**Hand-over after the customer visit: toy robot**

The customer sells boxed toys for ages six and up. He wants a remote-controlled humanoid robot that walks, rolls, turns and dances on hard indoor floors, 60,000 a year.

**Play.** It works from his existing infrared handset. It obeys a dozen spoken commands, records and replays a message, and says the room temperature. Arms swing as it walks, and children will pose arms, hands and head themselves. He wants a space-warrior look: visor, life-support pack, lit eyes and chest, and a ready stance with bent legs.

**Targets**
- In its carton, arms down: at most 370 mm high, 170 mm wide and 150 mm deep.
- At most 750 g.
- Rolls at 0.15 m/s or more.
- One hour of play per charge, reckoned at 2 W average.
- Stands without power and doesn't fall over while walking on a level floor.
- Survives a child's 30 N push or pull on a hand or on each foot, including both feet shoved the same way. Forcing an arm round must not break it.

**Given.** It charges from a 5 V, 500 mA USB supply through the customer's micro-USB lead. The plug's moulding is up to 10.6 × 8.5 mm, and it must go in with the robot assembled.

**Standards.** EN 71-1 and EN 62115. The battery may be reached only with a tool.

**Money.** Works cost of 9 euros without the handset, with tools paid off over two years. He will drop features before he pays more.

**Who makes it.** We are an ordinary toy maker: assembly, decorating and plastics moulding in house. Outside we have toolmakers, die casters, press shops, wire and spring makers, turners, rubber and foam suppliers, electronics assemblers and the usual catalogue houses.

The designer's answer:

## What the brief asks of the structure

At the 750 g limit the toy weighs 7.4 N, so driving it is easy. A child is the harder load: 30 N sideways under a foot, 153 mm below the hip, bends the hip with 4.6 N·m. The cost aim limits the number of motors, and 60,000 a year pays for moulds.

## Walking with two motors

| Choice | Option | Result |
|---|---|---|
| Gait | Servos in hips and ankles | Standing on one foot 32 mm off centre needs 7.4 N × 32 mm = 0.24 N·m at a joint, plus balance control. Too dear at 9 euros |
| | One body motor swinging the legs | Walks, but needs another drive to turn or roll |
| | **A driven axle in each foot, passive legs** | Two motors walk, roll and turn |
| Ankle | Fixed to the leg | At 10° of swing, toe or heel lifts 69.5 × sin 10° = 12 mm |
| | **Parallelogram** | The sole stays level |
| Forced arm | Rigid drive | The child's load reaches crank and link |
| | **Friction clutch** | Slips, and holds at any angle |

The motors pulse in turn to walk, run together to roll and run in opposition to turn.

## Gearing a small motor down inside a foot

A 130 motor gives about 9,000 rpm under load. Two stages of 4:1 with 28 mm tyres would give 0.82 m/s, too fast indoors and short of torque. A third stage makes 8:32, 10:40 and 10:38, or 60.8:1: 148 rpm and 0.22 m/s.

At 0.9 mN·m from the motor and 73% efficiency, the axle gets 0.9 × 60.8 × 0.73 = 40 mN·m, and about 120 stalled. If half of a 650 g toy stood on one foot's tyres, they would slip at 3.2 N × 0.8 × 14 mm = 36 mN·m. On the floor the tyres are the overload release, so the train has no clutch. A held wheel loads the last teeth with 120 / 9.5 = 13 N until the controller detects it by its current; their strength has yet to be calculated.

The motor lies across the foot. The case's underside is 2 mm off the floor. Two acetal rollers carry each toe, because it must slide sideways in a turn.

## Bent legs, and the waddle they cause

The stance puts the ankles 17 mm behind the hips. At the ±10° stops the rear foot therefore rises 2 × 17 × sin 10° = 5.9 mm, and with feet 64 mm apart the toy leans about 5°. I accept this as part of the gait.

With the centre of mass at an estimated 146 mm, that lean moves it 14 mm sideways, 31 mm inside the raised foot's outer roller and 27 mm from the other foot's inner tyre. Tyres and rollers stand 2.5 mm proud of the sole, so its edge still clears the floor by more than 1 mm.

## Keeping the legs in opposite phase

A 5 mm steel pin in each thigh, 11.5 mm behind the hip, enters the pelvis through a curved slot whose ends stop the hip. A forked rocker joins the two pins. When both feet are shoved the same way with 30 N, each pin carries 30 × 109 / 11.5 = 284 N. The prong is 5 × 5.2 mm and loaded 3 mm from its root: 284 × 3 / 22.5 = 38 MPa, against roughly 60 MPa for acetal. That leaves out the notch at the root's 1 mm radius, still to be worked out; the prong may have to grow.

Both legs turn on one 6 mm C45 axle. The sideways 4.6 N·m gives it 217 MPa, against roughly 340 MPa yield for normalised C45. Plain 11 mm ABS stubs would see 35 MPa, close to yield, so here the stubs are only sleeves on the steel.

The strut behind each leg holds the sole level. With 30 N upward at the toe's tip, 56 mm ahead of the ankle, it carries up to 66 N, as its 27 mm lever shrinks to 25 mm at the hip's stop. Two flanges deepen its rod at the bend.

## Arms that swing, and can be forced

A link rises from each leg pin to a 6 mm crank on the shoulder shaft. The pin's 2.0 mm of travel each way swings the arm about 19° each way.

Two acetal discs squeeze the arm's 2 mm wall. The spring gives 3.4 N/mm × 6.4 mm = 22 N. With friction of 0.3 at a mean radius of 7.9 mm on two faces, the arm slips at about 0.1 N·m. A 50 g arm held level needs some 0.03. Slipping limits the link to 0.1 / 0.006 = 17 N.

O-rings brake elbows and wrists, and a rubber pad brakes the neck. The wrist stops 6° outward, which keeps the hands clear of the thighs in the stride.

## Materials and processes at 60,000 a year

| Pieces | Material | Process | What it asks of the shape |
|---|---|---|---|
| Head, torso, pack, limb and foot shells, strut, trim | ABS | Injection moulding; shoulders and upper arms sprayed silver | Walls mostly 2 mm, draft about 1°, halves parted at the seam |
| Visor, chest disc, lenses | PC | Injection moulding | Edges hidden in seats |
| Hands, thumbs, hoses | PVC | Injection moulding | Thumb made apart and cemented |
| Gears, gear case, wheels, rollers, rocker, links, clutch | Acetal | Injection moulding | Runs dry on steel, without bushes |
| Tyres | TPE | Injection moulding | Stretched over a bead |
| Pins (but the gear pins are bought) and drive axles; hip axle | C10C; C45 | Cropped wire, knurled, zinc plated | Plain lengths; hip axle tapped M3 |
| Clutch springs | Spring steel | Coiled | Closed ends |
| Three boards | FR4 | Surface mounting | Screwed to posts |

The cost aim decides the two-motor layout, and it also makes me share pieces. Gearbox, strut, back of the hand, wheels and rollers are the same left and right. The gearbox's seat in the right sole is shifted, not mirrored, to allow this. Most screws are of one kind, 2.3 × 8 mm self-tapping.

## Power, sound and wires

A 3.7 V, 600 mAh lithium cell holds 2.2 Wh, or 1.1 hours at 2 W. Charging takes 0.3 A of the supply's 0.5 A. The cell lies in the pack behind a door with two hooks and a captive screw. The charging opening is 11.2 mm wide and at least 9 mm deep, and sits far enough back for the plug to pass behind the pelvis.

The chest holds the voice board, speaker, microphone and thermistor. The eye lamps and infrared receiver sit behind the visor. The boards are drawn bare: their lamps, chips and sensors, and a lamp for the chest disc, aren't in the model yet. Motor leads run down the hollow legs. They lie in notches in the seams of waist and thigh, so they go in with plugs fitted. Four wires rise through the neck's 11 mm bore.

## Building it, and opening it again

1. Build the gearboxes, close the feet, pin the struts and close the legs over the ankles.
2. Close the pelvis round axle and rocker, drop in the arm links and push on the legs.
3. Build arms and head. Fit disc, buttons, speaker and board in the chest.
4. Screw the chest to the pelvis and lay it face down. Lay in arms and head; the back then locks them.
5. Fit pack, charge board, cell and door.

Six screws release the back once the pack is off. The cell needs only the door screw.

## Check against the brief

| Target | Verdict |
|---|---|
| 370 × 170 × 150 mm | Robot about 331 × 151 × 127 mm standing with arms down; the carton, not drawn yet, must fit in the 39 × 19 × 23 mm left |
| 750 g | Met on an estimate of 650 g; to be weighed |
| 0.15 m/s | Met by calculation: 0.22 m/s |
| One hour at 2 W | To be tested: 1.1 h by calculation with a new cell, less with an aged one |
| Stands, doesn't fall | To be tested, also fore and aft; sideways margin about 27 mm by calculation |
| 30 N on hands and feet | To be tested over the whole load path; by calculation rocker 38 MPa without its notch, hip axle 217 MPa. A hand's 30 N × 137 mm = 4.1 N·m at the shoulder must first be worked out for shaft and barrel |
| Forced arm | To be tested, also for wear; slips at about 0.1 N·m by calculation |
| Charging plug | Fits as drawn, but with only 0.25 mm clear at the tightest side of the opening; tolerances to be added up and the opening widened if they exceed that; to be tried with the customer's lead |
| Battery behind a tool | Met: screwed door |
| Handset, speech, temperature | Speaker, microphone and bare boards drawn; to be tested once the boards are laid out, as heat from the electronics may disturb the reading |
| EN 71-1, EN 62115 | To be tested |
| 9 euros | Not costed; served by two motors, shared pieces and moulded bearings; quotes, tools included, are needed before release, and features must go if they exceed it |

**Weak spots.** The rocker has no overload release, and near 50 N on each foot, or sooner because of the notch, its prongs reach yield. Steps are timed without position sensors, so the gait will vary with floor and charge. An arm pushed about 30° back with its elbow bent can brush the hip cap with its thumb; one of the two must be reshaped.

design.py (build123d, millimetres) builds the pieces and their assembly, and ends with product, the parts list, where each made piece names the folder of its shop programs. Its other words: bodies: what moves as one, the first standing still; joins: how the copies of a body hold; joints: a tree, each at 0 in the pose drawn; holds_by: the pair that keeps a setting, or hand, or load; stops: copies that meet at the end of a range; loops: pins that close a linkage; couples: gears, screws, belts and cables; rolls: how it runs on the floor; cables: drawn only; order: each copy with the way it comes from, and how far; show: about six seconds of the product at work; along: threaded on before the wire is fixed; yearly: how many are made in a year; spec: the ratings, loads, sizes and flows of such a product; drives: what moves each axis. Part 1 of 4:

FILE: design.py
"""A walking toy robot: x forward, y to its left, z up. Limbs are drawn for the left side."""

import math
from bisect import bisect
from functools import cache
from itertools import accumulate

from build123d import *


# Outlines are corners (u, v) or (u, v, radius): (y, z) seen along x, (x, z) seen along y, (x, y) seen along z.

# Mouldings
WALL = 2
MID = WALL / 2
DRAFT = 1
BOSS_DRAFT, BORE_DRAFT = 0.7, 0.6
SHUT_OFF = 3  # lean of an opening's sides where the core shuts on the cavity
RIB = 1.4
CORNER, BACK_CORNER, ROOT = 1, 0.7, 0.5  # inside radii between walls, in the back, and at the roots of ribs and bosses
PLAY = 0.25  # on the diameter of a moulded pivot
PEG, PEG_HOLE, PEG_SLOT = 2.4, 2.5, 3.3  # cemented pegs of the trim; the far peg of a hose stands in a slot
LEAD_IN = 0.5
RELIEF = 0.4  # depth of panel lines and height of rims
FAR = 400

# Self-tapping screws and their bosses
SCREW, PILOT, CLEARANCE, HEAD_BORE = 2.3, 1.84, 2.5, 4.8
PIVOT_SCREW, PIVOT_PILOT, WASHER_HEADS = 2.6, 2.05, (7.4, 8.6)
SHORT, LONG = 6, 8  # screw lengths
TUBE, POST, GRIP, SPIGOT = 7.2, 4.6, 1.6, 0.8
PIN, PIN_CHAMFER, PRESS = 2, 0.2, 0.03  # steel pins and axles
# The knurls that bite into those seats are drawn plain

# Axes
SIDES = LEFT, RIGHT = 1, -1
HEAD_X, HEAD_Z = 4, 299
SHOULDER_Z = 251
ARM_Y = 61.3
UPPER_ARM, FOREARM = 51, 43
HIP = (-1, 153)
LEG_Y = 31.5
ANKLE = (-17, -109)  # from the hip
STRUT = (-27.5, -2.5)  # from the hip, and the heel pin from the ankle
ANKLE_Z = 43
FOOT_Y = 32

NECK_TURN, HIP_SWING, ELBOW_BEND = 30, 10, 70
WRIST_BEND = (6, 45)  # the inner stop holds the claws outside the thighs, 6 degrees short of straight
STRIDE = 3.5
ARM_POSE = {LEFT: 3, RIGHT: 3}
ELBOW_POSE = {LEFT: 24, RIGHT: 12}

# Head, about the ear axis
HELMET_R, HELMET_SIDE_R = 30, 26
HELMET_SIDE = [(35, -14.3), (0, -15), (-9, -14), (-12, -4.5), (-34, 7.5), (-34, 35), (35, 35)]
HEAD_FLOOR = -27.5
JAW = [(-29, [(18.5, 0, 14), (13.5, 13.2, 10), (0, 18.6), (-14, 14.5, 10), (-20, 0, 14)]),
       (-14, [(27, 0, 20), (17.5, 17.5, 14), (0, 23), (-17, 18, 14), (-26, 0, 24)]),
       (7, [(27, 0, 20), (17.5, 17.5, 14), (0, 23.2), (-17.5, 18.2, 14), (-26.5, 0, 24)])]
EAR_PAD, EAR_PAD_R = (0.8, 0), 11.5
EAR_Y, EAR_R, EAR_HEIGHT, EAR_SPIGOT = 26.5, 10.7, 5, 4
EAR_SCREW_R, EAR_SCREW_ANGLE, EAR_SEAT = 5.5, 25, 1.2
BROW = 17.3
VISOR = [(0, -1.2, 3.2), (7.5, -11, 9), (14, -13.8, 10), (22.6, -10.3, 5), (22.8, 4, 30), (19.6, 14.8, 5), (12.8, BROW, 8)]
VISOR_RISE = 0.7
VISOR_LEDGE, VISOR_SEAT, VISOR_HEEL, VISOR_BACK = 1.3, 1.1, 17, 15
VISOR_WINDOW = 36  # the ledge widens at the temples, where it would end in a feather edge
MOUTH, MOUTH_Z = (8.6, 2.3), (-17, -21.6)
CHEEK_LINE = [(16.6, -16), (17.3, -16), (12.2, -26), (11.5, -26)]
NAPE_SLOT, NAPE_RECESS, NAPE_Z = (16, 1.8), (22.5, 4), (-6.5, -12.7, -19)
STRIPE_HALF, STRIPE_THICK, STRIPE_DIMPLE = 12.7, 1.1, (-13, 0)
STRIPE_PEGS = [(5, 0), (12, 0)]
BAND = [(-7.5, -3), (-9, -5.6), (-36, 8.2), (-36, BROW - 0.3), (-21, BROW), (-13, 9.8), (-7.5, 9.8)]
BAND_THICK = 2.2
BAND_PEGS = [(-9, 12), (9, 12)]
HEAD_SCREWS = [(-14.5, -19.5, -1), (14.5, -19.5, -1), (-8.5, 21.5, -1), (8.5, 21.5, -1)]  # y, z and the x where the bosses meet
EYES = [(-10, 3), (10, 3)]
EYE_BOARD_X, EYE_POSTS = 12, [(0, 19.5), (0, -8.5)]
NECK_D, NECK_BORE, NECK_COLLAR = 14, 11, 31  # the bore passes the eye lead with its plug on
NECK_PAD_AT, NECK_PAD = (-8.5, -8.5), (4, 1.2)  # the rubber pad that brakes the head
NECK_LUG, NECK_LUG_THICK, NECK_STOP_R, NECK_STOP = 10, 3, 12.4, 2.6

# Torso, at its height in the standing robot
TORSO_BOTTOM, TORSO_TOP, BACK_X = 169.5, 269.5, -27
TORSO_FRONT = [(0, 182.5, 200), (39.6, 187.5, 2.5), (39.3, 233.5, 3), (25.4, 243.6, 1), (21.5, TORSO_TOP, 3.5)]
CHEST_PLAN = [(35, 0), (34.7, 10), (33.8, 19), (31.6, 28.5), (27, 35.5), (22.5, 39), (14, 43)]
CHEST_SETBACK = [(178, 7), (187, 2.4), (196, 0.3), (207, 0), (221, 1.2), (235, 3.6), (247, 6.4), (259, 10), (274, 16)]
WAIST_HALF, WAIST_BACK = 36.5, -23
WAIST_PLAN = [(27.5, 0), (26.3, 11), (22, 23), (16, 32), (9, 39)]
DISC_X, DISC_Z, DISC_TILT, DISC_D, DISC_BOSS, DISC_THICK, DISC_WINDOW = 34, 237.4, 10, 37, 42.5, 1.4, 22
BELLY_PLATES = [(0.5, [(18.7, 209, 1), (18.7, 228)]),
                (1.1, [(12.8, 187.5, 2), (12.8, 211.5, 2.5), (9.3, 212.3, 1), (8.3, 215.6, 2)])]
BELLY_LID = [(-10.5, 189, 1.5), (8.7, 189, 1.5), (8.7, 207.3, 2), (-11.3, 207.3, 2)]
RIVETS = [(-5, 212.2), (5, 212.2)]
RESTART, RESTART_D, RING_D, RING_X = (6.4, 193.6), 9.6, 17.5, 35.4
RECORD, RECORD_D = (-17.6, 193.6), 7
BUTTON_SEAT_X, BUTTON_PLAY, BUTTON_TRAVEL = 30, 0.3, 0.25  # the play keeps the switch from being held down
BUTTON_FLANGE_X = BUTTON_SEAT_X - BUTTON_PLAY - 1.2
GRILLE_Y, GRILLE_Z, GRILLE_PITCH, GRILLE_SLOT = -30, 203.5, 2.6, (8.8, 1)
BELLY_HOLES, HOLE_RIM = [(-19.1, 202.7, 4), (19.3, 202.7, 1.8), (19.3, 193.6, 2.8)], 5
VENT = [(28.7, 196.8), (36, 196.8), (36, 202.7), (34.4, 202.7), (34.4, 198.4), (30.5, 198.4)]
BELT = [(8.7, TORSO_BOTTOM - 0.5), (8.7, 176), (23, 177, 1), (23, 184.5), (0, 182.4, 100)]
BELT_PEGS = [(-15, 179.8), (15, 179.8)]
TORSO_SCREWS = [(-28.5, 181, 2), (28.5, 181, 2), (-31.5, 229.5, 12), (31.5, 229.5, 12), (-7, 260, 11), (7, 260, 11)]
WAIST_SCREWS, WAIST_LUG = [(-21, 178.5), (21, 178.5)], (11.3, 13.1)  # they clamp a lug of each pelvis half to the chest
LEAD_NOTCH, THIGH_NOTCH = (5, 3.4), 10  # in the seams of waist and thigh: the motor leads are laid in with their plugs on
BOARD_X, BOARD_THICK = 17, 1.2  # front of the main board
MAIN_BOARD, MAIN_BOARD_Z = (46, 54), 214
BOARD_POSTS = [(-18.5, 236.5), (18.5, 236.5), (-6.5, 191.5), (18.5, 207)]
SPEAKER, SPEAKER_D, SPEAKER_X, SPEAKER_RIM = (-21, 213.5), 27, 23.5, 2.4
SPEAKER_POSTS = [(-7.4, 204), (-23.9, 229.9)]
MIC_D, MIC_X, MIC_LENGTH = 6, 29.5, 3
MAIN_PLUGS = {"left motor": (8, 202.5), "right motor": (0, 202.5), "speaker": (-17.5, 226), "microphone": (18.5, 218)}
EYE_PLUG, EYE_PLUG_Z, PLUG_HEIGHT, PLUG_DEPTH, WIRE, WIRE_PITCH = (-5, 230), -2.5, 8, 4.5, 0.9, 2  # JST PH and 28 AWG
POWER_PLUG, POWER_HEIGHT, POWER_DEPTH, POWER_WIRE, POWER_PITCH = (5, 230), 9.8, 5.8, 1.2, 2.5  # JST XH and 24 AWG

# Backpack
PACK_SEAM, PACK_HALF = -35, 34.7
PACK_FRONT = [(29, 168.5, 5), (PACK_HALF, 188, 20), (PACK_HALF, 266, 15), (31, 278, 5)]
PACK_R, PACK_CROWN = 145, (-58.5, 229)  # radius and summit of the curved back
PACK_SCREWS = [(-26.5, 269.5, -43), (26.5, 269.5, -43), (-19.3, 176, -40), (19.3, 176, -40)]
BASE_SCREWS = [(-21, 200), (21, 200), (-16, 243), (16, 243)]
PACK_WIRE_HOLE, PACK_WIRE_SLOT = (0, 213), (15, 8)  # passes the power lead with its plugs on
SCREW_RIM, SCREW_RIM_X = 8.2, -50.3
DOOR_TOP = 265.3
DOOR_PANEL = [(6, 184.5), (29, 184.5, 1.5), (29, DOOR_TOP, 1.5)]
DOOR = [(4.1, 171.6, 3.9), (4.1, 180.5), (5.6, 180.5), *DOOR_PANEL]
DOOR_CHANNEL = [(4.2, 171.4, 2), (5.7, 180.5), *DOOR_PANEL]
DOOR_THICK, DOOR_SCREW_Z, DOOR_SEAT_X = 1.6, 176, -48.8
DOOR_BEVEL = 0.4  # on its hidden edge, clear of the radius in its seat
DOOR_LINE_Y, DOOR_LINE = 24.5, (1, 10)
DOOR_THREAD, DOOR_HEAD, DOOR_WAIST = 2.5, 5, (1.9, 5.2)  # an E-clip on the waist keeps the screw in the door
CLIP, CLIP_X = (4.5, 0.5), -47.3  # DIN 6799 1.9
INSERT, INSERT_X = (3.5, 3), -43.8  # the screw draws its brass insert against a lip of the cover
HOOK_Y, HOOK_WIDTH, HOOK_REACH, HOOK_DEPTH = 15, 8, 1.8, (3.4, 5)  # two hooks catch the door's top edge behind the cover
CELL, CELL_Z, BAY_X, BAY_PLAY = (30.5, 43, 5), 230, -48.3, 0.4  # 503040 pouch cell with its protection board across the end
CELL_PAD, CELL_PAD_SINK, PLUG_WELL = (14, 12, 5), 0.7, (24, 20.5)  # the foam is squeezed by 28%
TANK_Y, TANK_Z, TANK_HALF = 10, (199, 234), 6.3
STRAP_Z = (214.5, 224)
TANK_PEGS = (206, 228)
HOSE_PATH, HOSE_BEADS, HOSE_D, NOZZLE = [(15.2, 250.4), (20.5, 233), (22.5, 210)], 14, 4.2, (22.5, 204.5)
NOZZLE_RIBS, NOZZLE_PITCH = 4, 2
PAD_THICK, PAD_SEAT = 1.2, 0.5
UPPER_PAD = [(-36, 232), (-36, 261), (-52, 261, 1), (-54.3, 246, 60), (-55, 232, 1)]
LOWER_PAD = [(-36, 192), (-36, 221), (-54.7, 221, 1), (-53.3, 206, 60), (-50.2, 192, 1)]
TOP_PAD = [(-36, -13.5), (-36, 13.5), (-49, 13.5, 1), (-49, -13.5, 1)]
SLIDER_Z, SLIDER_KNOB, SLIDER_TRAVEL = 271, (9, 4.6), 3
SWITCH_X, SLIDER_SEAT_X, SLIDER_OVERRUN = -41, -49, 0.3
SWITCH_PITCH, SWITCH_HOLE, SWITCH_LEVER, SWITCH_SCREW, SWITCH_PILOT = 15, 2.2, 3, 2, 1.6  # SS12F15 slide switch
CHARGE_X, CHARGE_BOARD, CHARGE_AT = -37.6, (32, 28), (0, 185)  # far enough back for the charging plug to pass behind the pelvis
CHARGE_POSTS = [(-11.5, 175), (12.7, 194.5)]
CELL_PLUG, OUTPUT_Y, OUTPUT_HEADER = (4, 194.5), -8.4, (11.5, 6.1)  # the output header's mouth stands at the board's top edge
USB_Y, USB_Z, USB_OPENING = 11, 170.3, (11.2, 9)  # for a micro-USB plug, whose moulding is 10.6 x 8.5 at most

# Shoulder and arm, about the shoulder, elbow and wrist axes
BARREL_R, BARREL_END, BARREL_TUBE = 15.2, 39, 13.4
BALL_Y, BALL_R, BALL_FACE = 56.5, 19, 39.3
COLLAR, COLLAR_HALF = [(45.5, -11), (47, -21.5, 1.5), (70.6, -20.3, 1.5), (70.6, -8)], 13.4
ARM_BOX, ARM_HALF = [(48, -14), (53.8, -45), (70, -45), (69.3, -14)], 12
TONGUE_R, TONGUE_HALF, ELBOW_BORE = 14.2, 4.8, 8.6
LENS_R, LENS_TILT, LENS_FLANGE, LENS_FOOT, FACET_PITCH = 12.3, 47, 13.7, 9, 2.2
ARM_SCREWS = [(60.5, -4, 3), (60.5, -28, -1)]
SHAFT_D, SHAFT_NOSE, SHAFT_FLATS, SHAFT_END = 10, 8.5, 7.2, 53.2
CRANK_R, CRANK_D, CRANK_Y, LINK_PIN = 6, 17, 15, 4
FORK, FORK_TIP, ARM_SLIDE = 1.8, 7, 3.4  # an arm is laid in the chest and slid onto its link; a fork of the back then locks its crank
CLUTCH_D, CLUTCH_HUB, HUB_LENGTH = 22, 12, 0.95
BARREL_WALL = 1.7  # its rim leaves a pocket for the clutch disc and for the gate marks of the upper arm
ARM_GATE = (BALL_FACE, -(CLUTCH_D / 2 + BARREL_R - BARREL_WALL) / 2)  # midway between disc and rim
CLUTCH_RAMP = 1.4  # on the discs' rims: the arm's wall wedges them apart as it goes in
SPRING_D, SPRING_WIRE, SPRING_COILS, SPRING_FREE = 11, 1, 3, 15  # 22 N fitted: the arm slips at about 0.1 N m
CUP_D, CUP_FLOOR, CUP_SOCKET, CUP_LIFT = 14, 1.2, 1.2, 0.6  # the spring cup is the arm's outer journal, and limits the lift of the clutch
LINK_Y, LINK_THICK, LINK_WIDTH = 11.8, 3, 5.5
ELBOW_R = 14.7
ELBOW_STOP_R, ELBOW_STOP, ELBOW_RING, WRIST_RING, CORD = 11.5, 5, 6, 1.8, 1.5  # O-rings brake elbow and wrist
FOREARM_ROWS = [(-14.7, -14.7, 14.7, -8.8, 8.8, 4.5, 0), (2, -14.7, 14.7, -9.4, 10, 4, 0), (13, -14.8, 14.8, -11, 13, 2.8, 0),
                (22, -14.3, 14.3, -11, 13.3, 2.5, 0), (31, -12.8, 12.8, -10, 11, 2.5, 0), (37.6, -11.5, 11.5, -8.5, 8.5, 2.6, 0)]
FOREARM_SCREWS = [(0, 0, -2.2), (0, -25, -1)]
WRIST_R, WRIST_HALF, LUG_R, LUG_THICK, WRIST_PIN = 6.3, 8.4, 4.8, 5, 26
WRIST_STOP, WRIST_STOP_LEAN, WRIST_TAB = 9, 26, [(1.6, -9), (1.9, -5.3)]
HAND_ROWS = [(2, -13.2, 13.2, -5.8, 5.8, 3, 0), (9, -14.2, 14.2, -6.8, 7.3, 3, 0), (17, -15, 15, -7, 8, 3, 0), (24, -15, 15, -6.8, 7.6, 3.2, 0), (31, -14.4, 14.4, -6, 6, 3.4, 0)]
PALM_END, PALM_SCREW = -31, [(0, -21, -1)]
FINGER = [(4.2, -26), (4.2, -34.3, 5), (-3.5, -41.2, 6), (-14.4, -42.7, 2.8), (-15.2, -37, 2.8), (-6.3, -35.7, 2), (-1.8, -31.7, 2), (-1.7, -26)]
FINGER_PITCH, FINGER_RISE = 7, (1.2, 0, 0, 1.2)
THUMB = [(4, -8.8), (-10.5, -8.8, 6), (-15, -22, 12), (-12.6, -34.5, 2.7), (-7, -33.4, 2.7), (-9.2, -23, 4), (-8.2, -17.8, 1.2), (4, -17.8)]
THUMB_AT, THUMB_THICK, THUMB_EDGE, THUMB_SPREAD = (9.3, -13.3), 5.9, 2.2, 17
THUMB_SOCKET = (-7, -1.2)  # mouth and floor: the thumb goes into the palm with its whole section
THUMB_VENT = 4  # through that floor, for the air and the thumb's gate mark
KNUCKLE_BAR, KNUCKLE_RIB, KNUCKLE_PITCH = (24, 5.4, -25), (3.8, -11), 7.3
KNUCKLE_PEGS = [(-7, -25), (7, -25)]

# Pelvis, at its height in the standing robot
PELVIS_HALF, PELVIS_TAIL_HALF = 19, 26.7
PELVIS = [(18.5, 169.6), (18, 143, 14), (7, 132.5, 8), (-17, 132.5, 6), (-23, 142, 8), (-23, 169.6)]
PELVIS_TAIL = [(-20.7, 167.8), (-27, 167.8, 2), (-35, 152, 6), (-32.5, 144.7, 4.5), (-20.7, 144.7, 1.5)]
PELVIS_NECK, PELVIS_NECK_TOP = (-18, 11), 173.9
PELVIS_SCREWS = [(-13, 139.2, 5), (3.5, 139.5, 5), (8, 163, 5)]
HIP_AXLE_D, HIP_AXLE_END = 6, 43.2  # one steel axle carries both legs
HIP_THREAD, HIP_TAP, HIP_DRILL = 3, 8, (2.5, 10)
STUB_D, STUB_Y, STRUT_POST = 11, (15.1, 26), 5.6  # the stubs are sleeves on that axle
LEG_PIN_R, ROCKER_ARM, ROCKER_THICK, ROCKER_HUB, TRUNNION = 11.5, 9, 5, 4.6, 6
ROCKER_PRONG, ROCKER_THROAT = 5.2, 6  # 35 N the same way on each foot gives 44 MPa in a prong
LEG_PIN_D, LEG_PIN_TIP, LEG_PIN_LENGTH, LEG_PIN_CONE, LINK_EYE = 5, 6.8, 31, 0.8, 1.7

# Leg, about the hip axis
THIGH = [(17.8, 15.3, 16), (18.2, -15, 80), (14.3, -46, 6), (4, -53, 6), (-7.3, -45, 6), (-16.5, -17, 70), (-17, 15.3, 16)]
THIGH_IN, THIGH_LOW, THIGH_OUT = 19.3, 14.6, 47.7
SHIN = [(10.5, -36), (11.3, -48), (13, -54), (-2.7, -107.5), (-22, -104.2), (-38.5, -102), (-40.5, -99), (-8.6, -40)]
SHIN_OUT, SHIN_IN, SHIN_FLARE, SHIN_CHAMFERS = 47.4, 18, 4.5, ((5.5, 6), (2.5, 2.5))
KNEE, KNEE_R, KNEE_IN, KNEE_OUT = (3.6, -43.5), 7.6, 12.3, 48
ANKLE_R, ANKLE_IN, ANKLE_OUT = 11.2, 6, 52.3
EAR_GAP = (12.6, 45.4)  # between the two ankle ears
HIP_CAP_R, KNEE_CAP_R, ANKLE_CAP_R, CAP_HEIGHT = 10.2, 7.3, 9.6, 2.6
HIP_WELL, HIP_WELL_Y = 15, 43
SNAP_WIDTH, SNAP_THICK, SNAP_BARB = 5, 1.1, 0.65  # the hip cap's two legs
SNAP_ROOM = 0.25  # between barb and catch when the cap is seated
SNAP_LENGTH = THIGH_OUT - HIP_WELL_Y + WALL + SNAP_ROOM
STUD_HEAD = 6.8
STUD_SHANK, STUD_LENGTH, STUD_BOSS = 5.5, 11, 8
THIGH_SCREW = (-4.5, -14.5)

# Strut, about its upper pivot
STRUT_HALF, STRUT_EYE, HEEL_EYE = 4.4, 5.3, 3.3
ROD_CENTRE, ROD_R, ROD_THICK = (66, -7), 66, 4.2
ROD_BEND, ROD_RUN = 29, 20.5  # the rod's back turns through that angle, and runs that far from the corner of its arc to the sleeve
ROD_FRONT = [(23.5, -45), (13, -30, 15), (ROD_THICK, -10, 20), (ROD_THICK, -3)]  # two flanges deepen the rod toward the knee, on the thigh's side
ROD_FLANGE, ROD_CHANNEL, ROD_ROOT = 2.5, (-43, -13), 4  # their thickness, the ends of the channel between them, and the radius at the sleeve
SLEEVE, SLEEVE_HALF = [(10.5, -41, 2.5), (-6, -70, 2.5), (3, -74, 2.5), (26, -43, 2.5)], 6.6  # its front corner lies inside the leg
CALF, CALF_HALF = [(-1.5, -64, 3), (-9, -69, 4), (-20.3, -102, 3), (-10, -102, 3), (6.5, -67, 3)], 12.3
RIB_PITCH, RIB_COUNT, STRUT_HOSE_D = 2.5, 14, 7

# Foot: x from the ankle; the tyres and rollers reach down to z = TREAD_Z
FOOT_IN, FOOT_OUT, SKIRT_Z = 9.2, 54.8, 18.5
FOOT_PLANS = [(SKIRT_Z, [(52.3, 10.3, 2), (52.3, 46, 4), (19, FOOT_OUT, 40), (-45, FOOT_OUT, 3.5), (-45, FOOT_IN, 3), (10, FOOT_IN, 100)]),
              (28, [(49.3, 10.5, 2), (49.3, 42.5, 4), (17, 53.8, 40), (-44.7, 54.6, 3.5), (-44.7, 9.4, 3), (10, 9.4, 100)]),
              (47, [(43, 11, 2), (43, 35.5, 4), (12, 46.5, 40), (-35.5, 47.5, 3.5), (-35.5, 10.6, 3), (10, 10.6, 100)])]
INSTEP = [(60, 10), (60, 24), (31, 37.3, 70), (12, 41.6, 60), (-12, 45.5, 60), (-55, 45.5), (-55, 10)]
HUMP_R, TOE_HOLE = 8, (43.5, 25.5)
FOOT_GATE, GATE_LAND = (6, 22), (4.6, 2)  # on the inner side, clear of the sole; the land stands a tenth proud
HEEL_PIN_END, HEEL_PIN_LENGTH = 40.5, 30
SOLE_Z, SOLE_FLOOR, SOLE_WIDEST, SOLE_RIM, HEEL_RIM = 1.5, 1.8, 16.5, 20.5, 29
SOLE_BOTTOM = [(47.5, 9.5, 3), (47.5, 48.5, 4), (17, 56, 40), (-43.5, 56, 4), (-43.5, 8, 4), (10, 8, 100)]
SOLE_WIDE = [(55.8, 7.3, 3), (55.8, 49.5, 4), (19, 59, 40), (-49.3, 59, 5), (-49.3, 5.3, 5), (10, 5.3, 100)]
HEEL_STEP = [(3, 10), (3, SOLE_RIM), (-9, HEEL_RIM, 6), (-30, HEEL_RIM, 60), (-55, 24.5), (-55, 10)]
HEEL_PANEL = [(-3, 17.2, 0.6), (-11, 25.5, 4), (-36, 25.5, 2), (-36, 17.2, 1)]
SOLE_SCREWS = [(-37.5, FOOT_Y, 26), (28.5, 16.5, 23), (28.5, 44.5, 23), (35, 31, 20)]

# Foot drive
MODULE, SHIFT, BACKLASH = 0.5, 0.3, 0.08
PINION, FIRST_GEAR, SECOND_GEAR, OUTPUT_GEAR = 8, (32, 10), (40, 10), 38
TRAIN_ANGLES = (10, 10, -29)  # from each shaft to the next, starting at the axle
AXLE_X, TYRE_D, WHEEL_D, WHEEL_WIDTH, TRACK = -29, 28, 24, 3.6, 35.2
TREAD = 2.5  # tyres and rollers stand this proud of the sole, which so clears the floor by 1.4 when a full stride leans the toy
TREAD_Z = SOLE_Z - TREAD
TYRE_WINDOW = 22.2  # the length of a tyre's opening in the sole
TYRE_ROOM = 0.8  # on each side in the sole; the axle floats 0.2 each way at most
CASE = [(-41, 5, 5), (-36, 1, 4), (-11, 1), (-9, 3.4), (16, 3.4, 2), (16, 22, 3), (0, 28.3, 8), (-25, 31.5, 6), (-41, 21, 8)]
TYRE_STRETCH, TYRE_BEAD, GEAR_PIN = 0.025, 0.5, 8
COVER_Y, CASE_Y, BULKHEAD_Y, MOTOR_Y, CASE_WALL = 16.7, 18.8, 24.6, 26.7, 1.4
GEAR_SPLIT, GEAR_GAP = 21.7, 0.25
GEAR_GATE, GATE_TRACK = 4.5, (2.2, 0.5)  # the gate marks of the idle gears lie at this radius, and run in a groove of case and cover
CASE_SCREWS = [(11.5, 8), (-7.3, 6), (-20.3, 28)]
CASE_LUGS, CASE_LUG_Z, CASE_LUG = (-13.5, 20), 12, 1.9
MOTOR_SIZE = (20, 15, 25)  # 130 motor
ROLLER_X, ROLLER_D, ROLLER_WIDTH, ROLLER_TRACK, ROLLER_PIN = 40.5, 11, 6, 20, 30
ROLLER_Y = (FOOT_Y - ROLLER_TRACK / 2, FOOT_Y + ROLLER_TRACK / 2)  # centred like the tyres, so that a leaning foot stands on one of each


# Features that all mouldings share

def spot(axis, u, v, w):
    """The point (u, v) of an outline that lies at w along the axis."""
    return Vector(*{"x": (w, u, v), "y": (u, w, v), "z": (u, v, w)}[axis])


def corners(points):
    return [(Vector(p[0], p[1]), p[2] if len(p) > 2 else 0) for p in points]


def both(half):
    """An outline that is symmetric about u = 0, from one of its halves."""
    return [*half, *[(-p[0], *p[1:]) for p in half[::-1] if p[0]]]


def across(half):
    """An outline that is symmetric about v = 0, from one of its halves."""
    return [*half, *[(p[0], -p[1], *p[2:]) for p in half[::-1] if p[1]]]


def oblong(u0, u1, v0, v1, radius=0):
    return [(u0, v0, radius), (u1, v0, radius), (u1, v1, radius), (u0, v1, radius)]


def centred(at, width, height, radius=0):
    return oblong(at[0] - width / 2, at[0] + width / 2, at[1] - height / 2, at[1] + height / 2, radius)


def flared(u0, u1, v0, v1):
    """An opening across the seam u = 0, whose sides lean outward from both ends to the seam."""
    lean = max(-u0, u1) * slope(SHUT_OFF)
    return [(u0, v0), (0, v0 - lean), (u1, v0), (u1, v1), (0, v1 + lean), (u0, v1)]


def polar(radius, angle, centre=(0, 0)):
    return centre[0] + radius * math.cos(math.radians(angle)), centre[1] + radius * math.sin(math.radians(angle))


def slope(angle):
    return math.tan(math.radians(angle))


def inset(points, by):
    """The outline moved inward by one distance, or by one for each edge."""
    c, n = corners(points), len(points)
    by = by if isinstance(by, (list, tuple)) else [by] * n
    hand = math.copysign(1, sum(c[k - 1][0].cross(c[k][0]).Z for k in range(n)))
    out = []
    for k, (p, radius) in enumerate(c):
        a, b = (p - c[k - 1][0]).normalized(), (c[(k + 1) % n][0] - p).normalized()
        turn = a.cross(b).Z * hand
        move = (b * by[k - 1] - a * by[k]) / turn if abs(turn) > 1e-6 else Vector(-a.Y, a.X) * hand * by[k]
        out.append((p.X + move.X, p.Y + move.Y, radius and max(radius - math.copysign(1, turn) * min(by[k - 1], by[k]), 0.4)))
    return out


def outline(axis, points, w):
    """Lines and corner arcs; an arc that would overrun its edge is made smaller."""
    c, n = corners(points), len(points)
    sides = [c[(k + 1) % n][0] - c[k][0] for k in range(n)]
    halves = [math.radians(sides[k - 1].get_angle(sides[k])) / 2 for k in range(n)]
    runs = [c[k][1] * math.tan(halves[k]) for k in range(n)]
    room = [min(1, 0.96 * sides[k].length / (runs[k] + runs[(k + 1) % n] + 1e-9)) for k in range(n)]
    place, arcs = lambda p: spot(axis, p.X, p.Y, w), []
    for k, (p, _) in enumerate(c):
        run, a, b = runs[k] * min(room[k - 1], room[k]), sides[k - 1].normalized(), sides[k].normalized()
        bulge = (b - a).normalized() * run * math.tan(halves[k] / 2) if run > 1e-6 else Vector()
        arcs.append([place(q) for q in (p - a * run, p + bulge, p + b * run)])
    edges = []
    for arc, following in zip(arcs, arcs[1:] + arcs[:1]):
        if (arc[0] - arc[2]).length > 1e-6:
            edges.append(Edge.make_three_point_arc(*arc))
        edges.append(Edge.make_line(arc[2], following[0]))
    return Wire(edges)


def block(axis, *levels):
    """A loft with straight sides through (w, outline) levels."""
    return Solid.make_loft([outline(axis, points, w) for w, points in levels], ruled=True)


def prism(axis, points, w0=-FAR, w1=FAR, draft=0):
    """An extrusion from w0 to w1 that narrows by its draft."""
    if draft:
        return block(axis, (w0, points), (w1, inset(points, abs(w1 - w0) * slope(draft))))
    return Solid.extrude(Face(outline(axis, points, w0)), spot(axis, 0, 0, w1 - w0))


def pad(axis, points, w0, w1, edge, t=0, draft=DRAFT):
    """Half a shell from its seam w0 to its face w1, with a rounded edge; with t, what lies t under its skin."""
    way = math.copysign(1, w1 - w0)
    lead, top = way * (t > 0), w1 - way * t
    solid = prism(axis, inset(points, t - abs(lead) * slope(draft)), w0 - lead, top, draft)
    face = min(solid.faces(), key=lambda f: abs(f.center().dot(spot(axis, 0, 0, 1)) - top))
    return solid.fillet(edge - t, face.edges()) if edge - t > 0.5 else solid


def cushion(axis, points, half, edge, t=0, draft=DRAFT):
    """Two pads back to back about w = 0."""
    one = pad(axis, inset(points, t), 0, half - t, edge - t, 0, draft)
    return one + one.mirror(Plane((0, 0, 0), z_dir=spot(axis, 0, 0, 1)))


def rod(axis, at, d, w0, w1, draft=0):
    """A round feature of diameter d at w0 that widens toward w1 by its draft."""
    plane = Plane(spot(axis, at[0], at[1], w0), x_dir=spot(axis, 0.6, 0.8, 0), z_dir=spot(axis, 0, 0, w1 - w0))
    if draft:
        return Solid.make_cone(d / 2, d / 2 + abs(w1 - w0) * slope(draft), abs(w1 - w0), plane)
    return Solid.make_cylinder(d / 2, abs(w1 - w0), plane)


def turned(axis, profile, at=(0, 0)):
    """A revolve of (radius, w) corners about the axis."""
    plane = Plane(spot(axis, at[0], at[1], 0), x_dir=spot(axis, 0.6, 0.8, 0), z_dir=spot(axis, 0, 0, 1))
    return Solid.revolve(plane * Face(outline("y", profile, 0)), 360, Axis(plane.origin, plane.z_dir))


def slab(axis, w0, w1):
    return prism(axis, oblong(-FAR, FAR, -FAR, FAR), w0, w1)


def slot(axis, at, size, w0, w1):
    return prism(axis, centred(at, *size, size[1] / 2), w0, w1)


def rib(axis, u0, u1, v0, v1, tip, root):
    """A rib that has these sizes at its tip and thickens toward its root."""
    return prism(axis, oblong(u0, u1, v0, v1), tip, root, -BOSS_DRAFT)


def tubes(axis, screws, root):
    """Screw tubes that stand on the wall toward root, each ending in a spigot round its post."""
    return [rod(axis, s, TUBE, s[2] - math.copysign(SPIGOT, root - s[2]), root, BOSS_DRAFT) for s in screws]


def tube_bores(axis, screws, root):
    """Spigot seat, clearance hole and well for the head."""
    out = []
    for u, v, meet in screws:
        way, seat = math.copysign(1, root - meet), POST / 2 + 0.1
        steps = [(0, -2), (seat + 0.3, -2), (seat + 0.3, -SPIGOT), (seat, -SPIGOT + 0.3), (seat, 0), (CLEARANCE / 2, 0), (CLEARANCE / 2, GRIP), (HEAD_BORE / 2, GRIP),
                 (HEAD_BORE / 2 + abs(root - meet) * slope(BOSS_DRAFT), abs(root - meet)), (0, abs(root - meet))]
        out.append(turned(axis, [(r, meet + way * w) for r, w in steps], (u, v)))
    return out


def posts(axis, places, root, tip=None):
    return [rod(axis, p, POST, p[2] if tip is None else tip, root, BOSS_DRAFT) for p in places]


def pilots(axis, places, depth, tip=None, d=PILOT):
    """Pilot holes with a lead-in; the sign of depth is the way the screw goes."""
    way = math.copysign(1, depth)
    steps = [(0, -0.2), (d / 2 + 0.3, -0.2), (d / 2 + 0.3, 0), (d / 2, 0.3), (d / 2 - abs(depth) * slope(BORE_DRAFT), abs(depth)), (0, abs(depth))]
    return [turned(axis, [(r, (p[2] if tip is None else tip) + way * w) for r, w in steps], p) for p in places]


def lead_in(axis, at, d, w, way):
    """The chamfer at the mouth w of a bore that runs that way."""
    return turned(axis, [(0, w - way * 0.2), (d / 2 + LEAD_IN, w - way * 0.2), (d / 2 + LEAD_IN, w), (d / 2 - 0.3, w + way * (LEAD_IN + 0.3)), (0, w + way * (LEAD_IN + 0.3))], at)


def within(features, room):
    """Features cut off where they leave the room."""
    return [solid for feature in features for solid in (feature & room).solids()]


def inside_corners(shape, where=None, longer=0.01):
    """The hollow edges at which two faces meet at 50 degrees or more, and whose middle lies where that holds."""
    sides = {}
    for face in shape.faces():
        for edge in face.edges():
            if edge.length > longer and (where is None or where(edge @ 0.5)):
                sides.setdefault(edge, []).append((edge.tangent_at(0.5), face.normal_at(edge @ 0.5)))
    sharp = lambda along, a, b: a.get_angle(b) > 50 and a.cross(b).dot(along) < 0
    return ShapeList(edge for edge, two in sides.items() if len(two) == 2 and sharp(*two[0], two[1][1]))


def clear_of(axis, places, d):
    """Holds for a point that lies outside a diameter d round each of these places."""
    return lambda p: all((p - spot(axis, at[0], at[1], p.dot(spot(axis, 0, 0, 1)))).length > d / 2 for at in places)


def mirrored(piece):
    with BuildPart() as part:
        add(mirror(piece, Plane.XZ, mode=Mode.PRIVATE))
    return part.part


def section(x, y0, y1, z0, z1, n, mid, lean_in):
    """A full oval across X at x; n is 2 for an ellipse and 6 for nearly square. Both halves lean in from mid."""
    y, half, edges = (y0 + y1) / 2, (y1 - y0) / 2, []
    for high in (z1 - mid, z0 - mid):
        lean = min(lean_in * abs(high), 0.6 * half)
        turns = [k * math.pi / 400 for k in range(401)]
        rise = [abs(math.sin(t)) ** (2 / n) if 0 < k < 400 else 0 for k, t in enumerate(turns)]
        fine = [Vector(x, y + (half - lean * r) * math.copysign(abs(math.cos(t)) ** (2 / n), math.cos(t)), mid + high * r) for t, r in zip(turns, rise)]
        run = [0, *accumulate((b - a).length for a, b in zip(fine, fine[1:]))]
        spots = [(bisect(run, s := run[-1] * k / 12) - 1, s) for k in range(1, 12)]
        points = [fine[0], *(fine[i] + (fine[i + 1] - fine[i]) * ((s - run[i]) / (run[i + 1] - run[i])) for i, s in spots), fine[-1]]
        ways = [Vector(0, -lean, way * high).normalized() * (run[-1] / 12) for way in (1, -1)]
        edges.append(Edge.make_spline(points, ways, parameters=list(range(13)), scale=False))
    return Wire(edges)


def rounded(row, depth, how):
    """Rows that close an end over depth: as a "drum" about Z, or "flat" with an edge of that radius."""
    x, y0, y1, z0, z1, n, mid = row
    out = []
    for f in (0.12, 0.2, 0.3, 0.4, 0.5, 0.6, 0.7, 0.8, 0.87, 0.93, 0.97, 0.99, 1):
        fy, fz, edge = (f, 1 - (1 - f) ** 4 * 1.3, 0) if how == "drum" else (1, 1, abs(depth) * (1 - f))
        out.append((x + depth * (1 - math.sqrt(1 - f * f)), y0 * fy + edge, y1 * fy - edge, z0 * fz + edge, z1 * fz - edge, n, mid))
    return out


def even(rows, count=24):
    """Rows at even steps, on curves that pass through the given ones."""
    steps = [math.hypot(b[0] - a[0], max(abs(v - u) for u, v in zip(a[1:5], b[1:5]))) for a, b in zip(rows, rows[1:])]
    rates = [[(v - u) / h for u, v in zip(a, b)] for a, b, h in zip(rows, rows[1:], steps)]
    slopes = [rates[0], *([2 * p * q / (p + q) if p * q > 0 else 0 for p, q in zip(a, b)] for a, b in zip(rates, rates[1:])), rates[-1]]
    out = []
    for i in range(count):
        s, k = i * sum(steps) / (count - 1), 0
        while k < len(steps) - 1 and s > steps[k]:
            s, k = s - steps[k], k + 1
        t, h = s / steps[k], steps[k]
        out.append([(1 + 2 * t) * (1 - t) ** 2 * a + t * (1 - t) ** 2 * h * p + t * t * (3 - 2 * t) * b + t * t * (t - 1) * h * q
                    for a, b, p, q in zip(rows[k], rows[k + 1], slopes[k], slopes[k + 1])])
    return out


def sculpt(rows, t, start, end):
    """A smooth limb that hangs down from its pivot, through rows (drop, front, back, inner, outer, fullness, seam); t under its skin."""
    rows = [(r[0], r[1] + t, r[2] - t, r[3] + t, r[4] - t, *r[5:]) for r in rows]
    for way, (depth, how) in ((1, start), (-1, end)):
        first, *rest = rows[::way]
        rows = (rounded((first[0] + way * t, *first[1:]), way * max(depth - t, 1), how) + rest)[::way]
    rows = even(rows)
    near = [(rows[max(k - 1, 0)], rows[min(k + 1, len(rows) - 1)]) for k in range(len(rows))]
    steep = [min(math.hypot(1, abs(b[1] - a[1]) / (b[0] - a[0])), 4) for a, b in near]
    hanging = Plane((0, 0, 0), x_dir=(0, 0, -1), z_dir=(0, 1, 0))
    return Solid.make_loft([hanging * section(*r, slope(1.5) * s) for r, s in zip(rows, steep)])


def bowed(half, back, t):
    """A plan whose front is a curve through (x, y) points, mirrored about y = 0 and set back, t under the skin."""
    front = [(x - back, -y) for x, y in half[:0:-1]] + [(x - back, y) for x, y in half]
    return inset([*front, (-12, half[-1][1] + 3), (-12, -half[-1][1] - 3)], t)


def bow(plan, z):
    points = [Vector(x, y, z) for x, y, _ in plan]
    ends = [points[-3], points[-2], points[-1], points[0]]
    return Wire([Edge.make_spline(points[:-2], parameters=list(range(len(points) - 2))), *(Edge.make_line(a, b) for a, b in zip(ends, ends[1:]))])


# Skins. Each gives the outer body of a shell, or with t what lies t under it.

@cache
def helmet(t=0):
    crown, side = HELMET_R - HELMET_SIDE_R, HELMET_SIDE_R - t
    rim = polar(side, 80, (crown, 0))
    with BuildPart() as part:
        with BuildSketch(Plane.XY.rotated((0, 77, 0))):
            with BuildLine():
                ThreePointArc((rim[0], -rim[1]), (crown + side, 0), rim)
                Polyline(rim, (0, rim[1]), (0, -rim[1]), (rim[0], -rim[1]))
            make_face()
        revolve(axis=Axis.Y)
    return part.part


def wedge(half, reach=40):
    """A slab about y = 0 that thins both ways from the seam at x = 0."""
    thin = half - reach * slope(BOSS_DRAFT)
    return prism("z", both([(0, -half), (reach, -thin), (reach, thin), (0, half)]))


@cache
def jaw(t=0):
    floor = prism("y", inset(both([(0, HEAD_FLOOR), (40, HEAD_FLOOR + 40 * slope(DRAFT)), (40, 40)]), t))
    return block("z", *[(z, inset(across(plan), t * 1.08)) for z, plan in JAW]) & floor


@cache
def head_skin(t=0):
    ear_pads = rod("y", EAR_PAD, 2 * (EAR_PAD_R - t), -EAR_Y - 1, EAR_Y + 1) & wedge(EAR_Y - t)
    return (helmet(t) & prism("y", inset(HELMET_SIDE, t))) + jaw(t) + ear_pads


@cache
def chest_curve(t=0):
    return Solid.make_loft([bow(bowed(CHEST_PLAN, back, t * 1.04), z) for z, back in CHEST_SETBACK])


def waist_curve(t=0):
    return Solid.extrude(Face(bow(bowed(WAIST_PLAN, 0, t), TORSO_BOTTOM - 3)), (0, 0, 30))


DISC_PLACE = Pos(DISC_X, 0, DISC_Z) * Rot(0, -DISC_TILT, 0)


def disc_plane(height):
    """All that lies more than height above the tilted face of the chest disc."""
    return DISC_PLACE * slab("x", height, 60)


WAIST = oblong(-WAIST_HALF, WAIST_HALF, TORSO_BOTTOM, 194, 2)


@cache
def chest_skin(t=0):
    lead = -1 if t else 0
    chest = chest_curve(t) & prism("x", inset(both(TORSO_FRONT), t), lead, 40, DRAFT)
    waist = waist_curve(t) & prism("x", inset(WAIST, t), lead, 40, DRAFT)
    boss = rod("x", (0, DISC_Z), DISC_BOSS + 1.2 - 2 * t, 23, 42, -3) - disc_plane(-t - (DISC_THICK - 0.6) * bool(t))
    return chest + waist + boss


@cache
def back_skin(t=0):
    return pad("x", both(TORSO_FRONT), 0, BACK_X, 2, t) + pad("x", WAIST, 0, WAIST_BACK, 1.4, t)


def pack_curve(t=0):
    """The drum whose face is the curved back of the pack, with its chamfers."""
    face, centre = PACK_R - t, (PACK_CROWN[0] + PACK_R, PACK_CROWN[1])
    edge = 30 - 0.3 * t
    return turned("y", across([(face, edge, 3), (face - 7, edge + 11), (100, edge + 11)]), centre)


@cache
def pack_skin(t=0):
    return pack_curve(t) & prism("x", inset(both(PACK_FRONT), t), PACK_SEAM + (t > 0), -62, DRAFT)


@cache
def pack_base_skin(t=0):
    rim = inset(both(PACK_FRONT), t)
    chamfer_top = [v - t * 0.3 * (t > 0) for v in (1.6, 2, 4, 7.5, 4, 2, 1.6, 1.6)]
    return block("x", (PACK_SEAM - (t > 0), rim), (PACK_SEAM + 1.5 - 0.4 * t, inset(rim, 0.05)), (BACK_X - t, inset(rim, chamfer_top)))


@cache
def ball(t=0):
    radius, face = BALL_R - t, BALL_FACE + t
    with BuildPart() as part:
        with BuildSketch(Plane.XY.rotated((0, 77, 0))):
            with BuildLine():
                ThreePointArc((0, BALL_Y + radius), polar(radius, 45, (0, BALL_Y)), (radius, BALL_Y))
                TangentArc((radius, BALL_Y), (BARREL_R - 0.8 - t * 1.1, face - 1), tangent=(0, -1))
                Polyline((BARREL_R - 0.8 - t * 1.1, face - 1), (0, face - 1), (0, BALL_Y + radius))
            make_face()
        revolve(axis=Axis.Y)
    return part.part & Pos(0, face + 50, 0) * wedge(50)


@cache
def upper_arm_skin(t=0):
    tongue = rod("y", (0, -UPPER_ARM), 2 * (TONGUE_R - t), 50, 70) & Pos(0, ARM_Y, 0) * wedge(TONGUE_HALF - 0.8 * t)
    return ball(t) + cushion("x", COLLAR, COLLAR_HALF, 1.3, t) + cushion("x", ARM_BOX, ARM_HALF, 2.6, t) + tongue


@cache
def forearm_skin(t=0):
    side = [(WRIST_R, -FOREARM - WRIST_R, WRIST_R), (WRIST_R + 0.6, -30)]
    taper = prism("z", across([(WRIST_HALF - t, 0), (WRIST_HALF - t - 0.2, 10), (t - WRIST_HALF + 0.2, 10), (t - WRIST_HALF, 0)]))
    return sculpt(FOREARM_ROWS, t, (ELBOW_R, "drum"), (2.2, "flat")) + (prism("x", inset(both(side), t)) & taper)


@cache
def hand_skin(t=0):
    return sculpt(HAND_ROWS, t, (3, "flat"), (3.6, "flat"))


def shin(way, t):
    """The shin from its seam to its outer (1) or inner (-1) side, with a broad chamfer down the front and a narrow one behind."""
    side = Pos(0, SHIN_OUT, 0) if way > 0 else Pos(0, SHIN_IN, 0) * Rot(-SHIN_FLARE, 0, 0)
    half = prism("y", inset(SHIN, t), LEG_Y - way * (t > 0), LEG_Y + way * 28, DRAFT) - side * slab("y", -way * t, way * 60)
    for (a, b), (width, depth) in zip((SHIN[2:4], SHIN[6:8]), SHIN_CHAMFERS):
        along = Vector(b[0] - a[0], 0, b[1] - a[1]).normalized()
        inward = Vector(along.Z, 0, -along.X)
        chamfer = Plane(Vector(a[0], 0, a[1]) + inward * depth, z_dir=Vector(0, way, 0) * depth - inward * width)
        half -= side * chamfer.location * slab("z", -t, 60)
    if t == WALL:
        half = half.solid().fillet(CORNER, half.edges().filter_by(lambda e: way * (e.center().Y - LEG_Y) > WALL).sort_by(SortBy.LENGTH)[-4:])
    return half


@cache
def leg_skin(way, t=0):
    """The outer (1) or inner (-1) half of thigh and shin."""
    thigh = pad("y", THIGH, LEG_Y, THIGH_OUT if way > 0 else THIGH_IN, 4.6 if way > 0 else 3, t)
    if way < 0:
        below_pelvis = prism("x", inset([(40, -12), (THIGH_IN + 2, -20), (8, -30), (8, -70), (40, -70)], t))
        thigh += pad("y", inset(THIGH, 0.25), LEG_Y, THIGH_LOW, 4.6, t) & below_pelvis
    drums = []
    for at, radius, side in ((KNEE, KNEE_R, KNEE_OUT if way > 0 else KNEE_IN), (ANKLE, ANKLE_R, ANKLE_OUT if way > 0 else ANKLE_IN)):
        foot, top, edge = LEG_Y - way * (t > 0), side - way * t, 0.6 if way > 0 else 3
        drums.append(turned("y", [(0, foot), (radius - t + abs(top - foot) * slope(DRAFT), foot), (radius - t, top, max(edge - t, 0)), (0, top)], at))
    return thigh + shin(way, t) + drums


@cache
def pelvis_skin(t=0):
    rim = inset(PELVIS, t)
    body = block("y", (-(t > 0), rim), (8, inset(rim, [0.7, 0.5, 0.2, 0.2, 0.15, 0.15])), (16 - 0.4 * t, inset(rim, [3, 2, 0.8, 0.5, 0.3, 0.3])),
                 (PELVIS_HALF - t, inset(rim, [4.6, 4, 3.4, 2, 0.4, 0.35])))
    neck = prism("y", inset(oblong(*PELVIS_NECK, 160, PELVIS_NECK_TOP + 2 * t), t), -(t > 0), PELVIS_HALF - 0.4 - t, BOSS_DRAFT)
    return body + neck + pad("y", PELVIS_TAIL, 0, PELVIS_TAIL_HALF, 1, t)


@cache
def foot_skin(t=0):
    levels = [(z - (k == 0 and t > 0), inset(plan, t * (1.05 if k else 1))) for k, (z, plan) in enumerate(FOOT_PLANS)]
    shoe = block("z", *levels) & prism("y", inset(INSTEP, t))
    if not t:
        instep = [f for f in shoe.faces() if f.normal_at().Z > 0.8]
        shoe = shoe.solid().fillet(1.6, [e for f in instep for e in f.edges() if sum(e in g.edges() for g in instep) == 1])
    reach = ANKLE_R + 0.9 + t
    seat = [(-reach - 0.5, 60), (-reach, ANKLE_Z - reach, reach - 0.3), (reach, ANKLE_Z - reach, reach - 0.3), (reach + 0.5, 60)]
    inner, outer = EAR_GAP[0] + 0.3 + t, EAR_GAP[1] - 0.3 - t
    between = prism("x", [(inner - 0.2, 28), (outer + 0.2, 28), (outer - 0.2, 60), (inner + 0.2, 60)])
    hump = prism("y", inset([(-HUMP_R - 0.4, 34), (HUMP_R + 0.4, 34), (HUMP_R, ANKLE_Z + HUMP_R, HUMP_R), (-HUMP_R, ANKLE_Z + HUMP_R, HUMP_R)], t))
    return shoe - (prism("y", seat) - between) + (hump & between)

@cache
def sole_skin():
    mouth = inset(FOOT_PLANS[0][1], -1)
    tub = block("z", (SOLE_Z, SOLE_BOTTOM), (SOLE_WIDEST, SOLE_WIDE), (SOLE_RIM, mouth))
    return tub + (block("z", (SOLE_WIDEST, SOLE_WIDE), (HEEL_RIM + 0.5, mouth)) & prism("y", HEEL_STEP))


# Head

def head_notches():
    """Openings in the seam: the neck journal, the slot of its stop pin and the ear spigots."""
    reach = NECK_STOP_R * math.sin(math.radians(NECK_TURN)) + NECK_STOP / 2
    return [rod("z", (0, 0), NECK_D + PLAY, HEAD_FLOOR - 1, HEAD_FLOOR + 4),
            prism("z", flared(-reach, reach, 9, 14), HEAD_FLOOR - 1, HEAD_FLOOR + 2.6),
            *[rod("y", (0, 0), EAR_SPIGOT + 0.2, side * (EAR_Y - 4), side * (EAR_Y + 1)) for side in SIDES]]


def stripe_peg_holes():
    return [rod("z", at, PEG_HOLE, 24.5, 60) for at in STRIPE_PEGS]


def ear_screw_holes(side):
    return [rod("y", polar(EAR_SCREW_R, 90 + EAR_SCREW_ANGLE), PILOT, side * (EAR_Y - 6.2), side * 60)]


def make_face_shell():
    with BuildPart() as part:
        add(head_skin())
        add(head_skin(WALL), mode=Mode.SUBTRACT)
        split(bisect_by=Plane.YZ, keep=Keep.TOP)
        add(within(posts("x", HEAD_SCREWS, 30) + posts("x", EYE_POSTS, 30, EYE_BOARD_X), head_skin(1.5)))
        add(pilots("x", HEAD_SCREWS, 7.5) + pilots("x", EYE_POSTS, 5.5, EYE_BOARD_X), mode=Mode.SUBTRACT)
        add(prism("x", inset(both(VISOR), -0.1), VISOR_BACK - 0.1, 40, -DRAFT) - helmet(VISOR_SEAT) - visor_heel(0.1), mode=Mode.SUBTRACT)
        add((prism("x", inset(both(VISOR), VISOR_LEDGE), 8, 40) & slab("y", -VISOR_WINDOW / 2, VISOR_WINDOW / 2)) - helmet(WALL + 0.3), mode=Mode.SUBTRACT)
        add([slot("x", (0, z), MOUTH, 15, 35) for z in MOUTH_Z], mode=Mode.SUBTRACT)
        add([prism("x", [(side * y, z) for y, z in CHEEK_LINE], 3, 35) - Pos(-RELIEF, -side * RELIEF / 2, 0) * jaw() for side in SIDES], mode=Mode.SUBTRACT)
        add(head_notches() + stripe_peg_holes(), mode=Mode.SUBTRACT)
    return part.part


def make_rear_head_shell():
    ear_screw = polar(EAR_SCREW_R, 90 + EAR_SCREW_ANGLE)
    with BuildPart() as part:
        add(head_skin())
        add(Pos(-0.6, 0, 0) * jaw() & prism("x", oblong(-13, 13, -23, -3, 3), -15, -35))
        add(head_skin(WALL), mode=Mode.SUBTRACT)
        split(bisect_by=Plane.YZ, keep=Keep.BOTTOM)
        ear_bosses = [rib("x", side * (EAR_Y - 5), side * (EAR_Y - 1), ear_screw[1] - POST / 2, ear_screw[1] + POST / 2, 0, -22) for side in SIDES]
        add(within(tubes("x", HEAD_SCREWS, -30) + ear_bosses, head_skin(1.5)))
        add(tube_bores("x", HEAD_SCREWS, -32), mode=Mode.SUBTRACT)
        add([slot("x", (0, z), NAPE_SLOT, -16, -35) for z in NAPE_Z], mode=Mode.SUBTRACT)
        add([slot("x", (0, z), NAPE_RECESS, -16, -35) - Pos(RELIEF - 0.6, 0, 0) * jaw() for z in NAPE_Z], mode=Mode.SUBTRACT)
        add([rod("x", at, PEG_HOLE, -20, -35) for at in BAND_PEGS], mode=Mode.SUBTRACT)
        add(head_notches() + ear_screw_holes(1) + ear_screw_holes(-1), mode=Mode.SUBTRACT)
    return part.part


def visor_heel(play=0):
    """Blunts the edges at the temples."""
    return rod("y", (0, 0), 2 * (VISOR_HEEL - play), -40, 40)


def make_visor():
    with BuildPart() as part:
        add(helmet(-VISOR_RISE))
        add(helmet(VISOR_SEAT - 0.06), mode=Mode.SUBTRACT)
        add(prism("x", inset(both(VISOR), 0.1), VISOR_BACK, 40), mode=Mode.INTERSECT)
        add(visor_heel(), mode=Mode.SUBTRACT)
    return part.part


def make_crown_stripe():
    with BuildPart() as part:
        add(helmet(-STRIPE_THICK))
        add(helmet(-0.05), mode=Mode.SUBTRACT)
        add(prism("z", oblong(-40, 40, -STRIPE_HALF, STRIPE_HALF), BROW + 0.45, 40), mode=Mode.INTERSECT)
        add(within([rod("z", at, PEG, 25, 35) for at in STRIPE_PEGS], helmet(-0.6) - helmet(WALL + 0.4)))
        add(rod("z", STRIPE_DIMPLE, 2.5, 20, 35) - helmet(RELIEF - STRIPE_THICK), mode=Mode.SUBTRACT)
    return part.part


def round_ears():
    return rod("y", EAR_PAD, 2 * EAR_PAD_R + 0.3, -40, 40)


def make_rear_band():
    with BuildPart() as part:
        add(helmet(-BAND_THICK))
        add(helmet(-0.05), mode=Mode.SUBTRACT)
        add(prism("y", BAND), mode=Mode.INTERSECT)
        add(round_ears(), mode=Mode.SUBTRACT)
        add(within([rod("x", at, PEG, -20, -35) for at in BAND_PEGS], helmet(-1) - helmet(WALL + 0.4)))
    return part.part


def ear_dome(t):
    return turned("y", [(0, -t), (EAR_R - t, -t), (EAR_R - t - 0.15, 2 - t * 0.6, 1.2), (6, EAR_HEIGHT - t, 14), (0, EAR_HEIGHT - t)])


def make_ear_cap():
    """Stands on y = 0 with its screw at the top."""
    screw = (0, EAR_SCREW_R)
    with BuildPart() as part:
        add(ear_dome(0))
        add(ear_dome(1.5), mode=Mode.SUBTRACT)
        add(within([rod("y", screw, TUBE + 1, 0, 6, 1)], ear_dome(0.7)) + [rod("y", (0, 0), EAR_SPIGOT, -2, 4.2, BOSS_DRAFT)])
        add([rod("y", screw, CLEARANCE, -1, 6), rod("y", screw, HEAD_BORE, EAR_SEAT, 6, 1), rod("y", (0, 0), 1.7, 2.8, -2, 1)], mode=Mode.SUBTRACT)
        dimples = [(0, -0.6), *[polar(4.6, angle) for angle in (0, 180, 225, 270, 315)], *[polar(7.6, angle) for angle in (30, 150, 247, 293)]]
        add([rod("y", at, 1.2, 0, 6) - Pos(0, -0.5, 0) * ear_dome(0) for at in dimples], mode=Mode.SUBTRACT)
    return part.part


NECK_LEVELS = (TORSO_TOP - HEAD_Z - WALL - 0.4, TORSO_TOP - HEAD_Z + 0.05, HEAD_FLOOR - 0.1, HEAD_FLOOR + WALL + 0.15)
NECK_PAD_SEAT = HEAD_FLOOR - 0.68 * NECK_PAD[1]


def neck_windows():
    """The openings through which the mould forms the lugs: the core those that hold the head down, the cavity those under the torso's top."""
    under, _, collar_top, over = NECK_LEVELS
    upper = [prism("z", oblong(side * 3.5, side * (NECK_LUG + 0.1), -3.4, 3.4), over, under - GRIP - 1, -DRAFT) for side in SIDES]
    lower = [prism("z", oblong(-5.1, 5.1, side * NECK_D / 2, side * (NECK_LUG + 0.1)), under, collar_top + 0.1, -BORE_DRAFT) for side in SIDES]
    return upper, lower


def make_neck_post():
    under, collar_low, collar_top, over = NECK_LEVELS
    r, bottom, top = NECK_D / 2, under - GRIP, over + NECK_LUG_THICK
    with BuildPart() as part:
        with BuildSketch(Plane.XY.offset(collar_low)):
            Circle(NECK_COLLAR / 2)
        extrude(amount=collar_top - collar_low)
        add(rod("z", (0, 0), NECK_D + 0.02, collar_top, top, -BORE_DRAFT))
        add(prism("z", centred((0, 0), NECK_D, NECK_D + 0.1), collar_low, bottom, BORE_DRAFT))
        add([prism("z", oblong(side * (r - 1.6), side * NECK_LUG, -3.3, 3.3), over, top) for side in SIDES])
        add([prism("z", oblong(-5, 5, side * (r - 0.5), side * NECK_LUG), bottom, under) for side in SIDES])
        add(rod("z", (0, NECK_STOP_R), NECK_STOP, collar_low, HEAD_FLOOR + WALL))
        add([rod("z", (0, 0), NECK_BORE, top, bottom, BOSS_DRAFT), *neck_windows()[0], *neck_windows()[1]], mode=Mode.SUBTRACT)
        add(rod("z", NECK_PAD_AT, NECK_PAD[0] + 0.3, NECK_PAD_SEAT, collar_top), mode=Mode.SUBTRACT)
    return part.part

# Torso

def torso_notches():
    """Openings in the seam: neck post, shoulder barrels, motor leads and pelvis."""
    r = NECK_D / 2 + 0.08
    return [prism("z", flared(HEAD_X - r, HEAD_X + r, -r, r), TORSO_TOP - 4, TORSO_TOP + 1),
            *[rod("y", (0, SHOULDER_Z), BARREL_TUBE + 0.2, side * CRANK_Y, side * 27) for side in SIDES],
            *[prism("z", centred((0, side * LEG_Y), *LEAD_NOTCH), TORSO_BOTTOM - 1, TORSO_BOTTOM + 3) for side in SIDES],
            prism("z", flared(PELVIS_NECK[0] - 0.1, PELVIS_NECK[1] + 0.1, 0.3 - PELVIS_HALF, PELVIS_HALF - 0.3), TORSO_BOTTOM - 1, TORSO_BOTTOM + 4)]


def shoulder_forks():
    """On each side a channel, boxed in with the side wall, catches the crank and cradles the barrel; its two webs reach on past the seam, along the chest's wall."""
    inner, gap = CRANK_Y + WALL + 0.4, BARREL_TUBE / 2 + 0.25
    room = (back_skin(MID) & slab("x", -FAR, 0)) + prism("x", inset(both(TORSO_FRONT), WALL + 0.12), 0, FORK_TIP, DRAFT)
    forks = []
    for side in SIDES:
        plate = rib("x", side * (inner + 0.09), side * (inner + FORK - 0.1), SHOULDER_Z - gap - 0.5, SHOULDER_Z + gap + 0.5, 0, BACK_X)
        webs = [rib("x", side * inner, side * 30, SHOULDER_Z + way * gap, SHOULDER_Z + way * (gap + FORK), FORK_TIP, BACK_X) for way in SIDES]
        ramp = prism("z", [(FORK_TIP - 3, side * (inner - 0.4)), (FORK_TIP + 1, side * (inner - 0.4)), (FORK_TIP + 1, side * (inner + 1.1))])
        forks.append(plate + webs - ramp)
    return within(forks, room)


def link_rests():
    """On each side a keeper holds the link on its crank pin, and a stepped rib carries link and crank while the chest lies open."""
    keeper, eye = LINK_Y - 0.3, CRANK_R + LINK_PIN / 2 + LINK_EYE + 0.25
    steps = [(keeper - 0.5, CRANK_Y + 0.1, eye), (CRANK_Y + 0.1, 30, CRANK_D / 2 + 0.2)]
    return [shape for side in SIDES for shape in (rib("x", side * (keeper - RIB), side * keeper, SHOULDER_Z - 4, SHOULDER_Z + 4, 2, 36),
                                                  *[rib("x", side * y0, side * y1, SHOULDER_Z - RIB / 2, SHOULDER_Z + RIB / 2, tip, 36) for y0, y1, tip in steps])]


def chest_room():
    """The hollow of the chest, with its corners rounded."""
    with BuildPart() as surround:
        add(slab("x", 0, FAR))
        add(chest_skin(WALL), mode=Mode.SUBTRACT)
        fillet(inside_corners(surround.part), ROOT)
    return slab("x", 0, 60) - surround.part
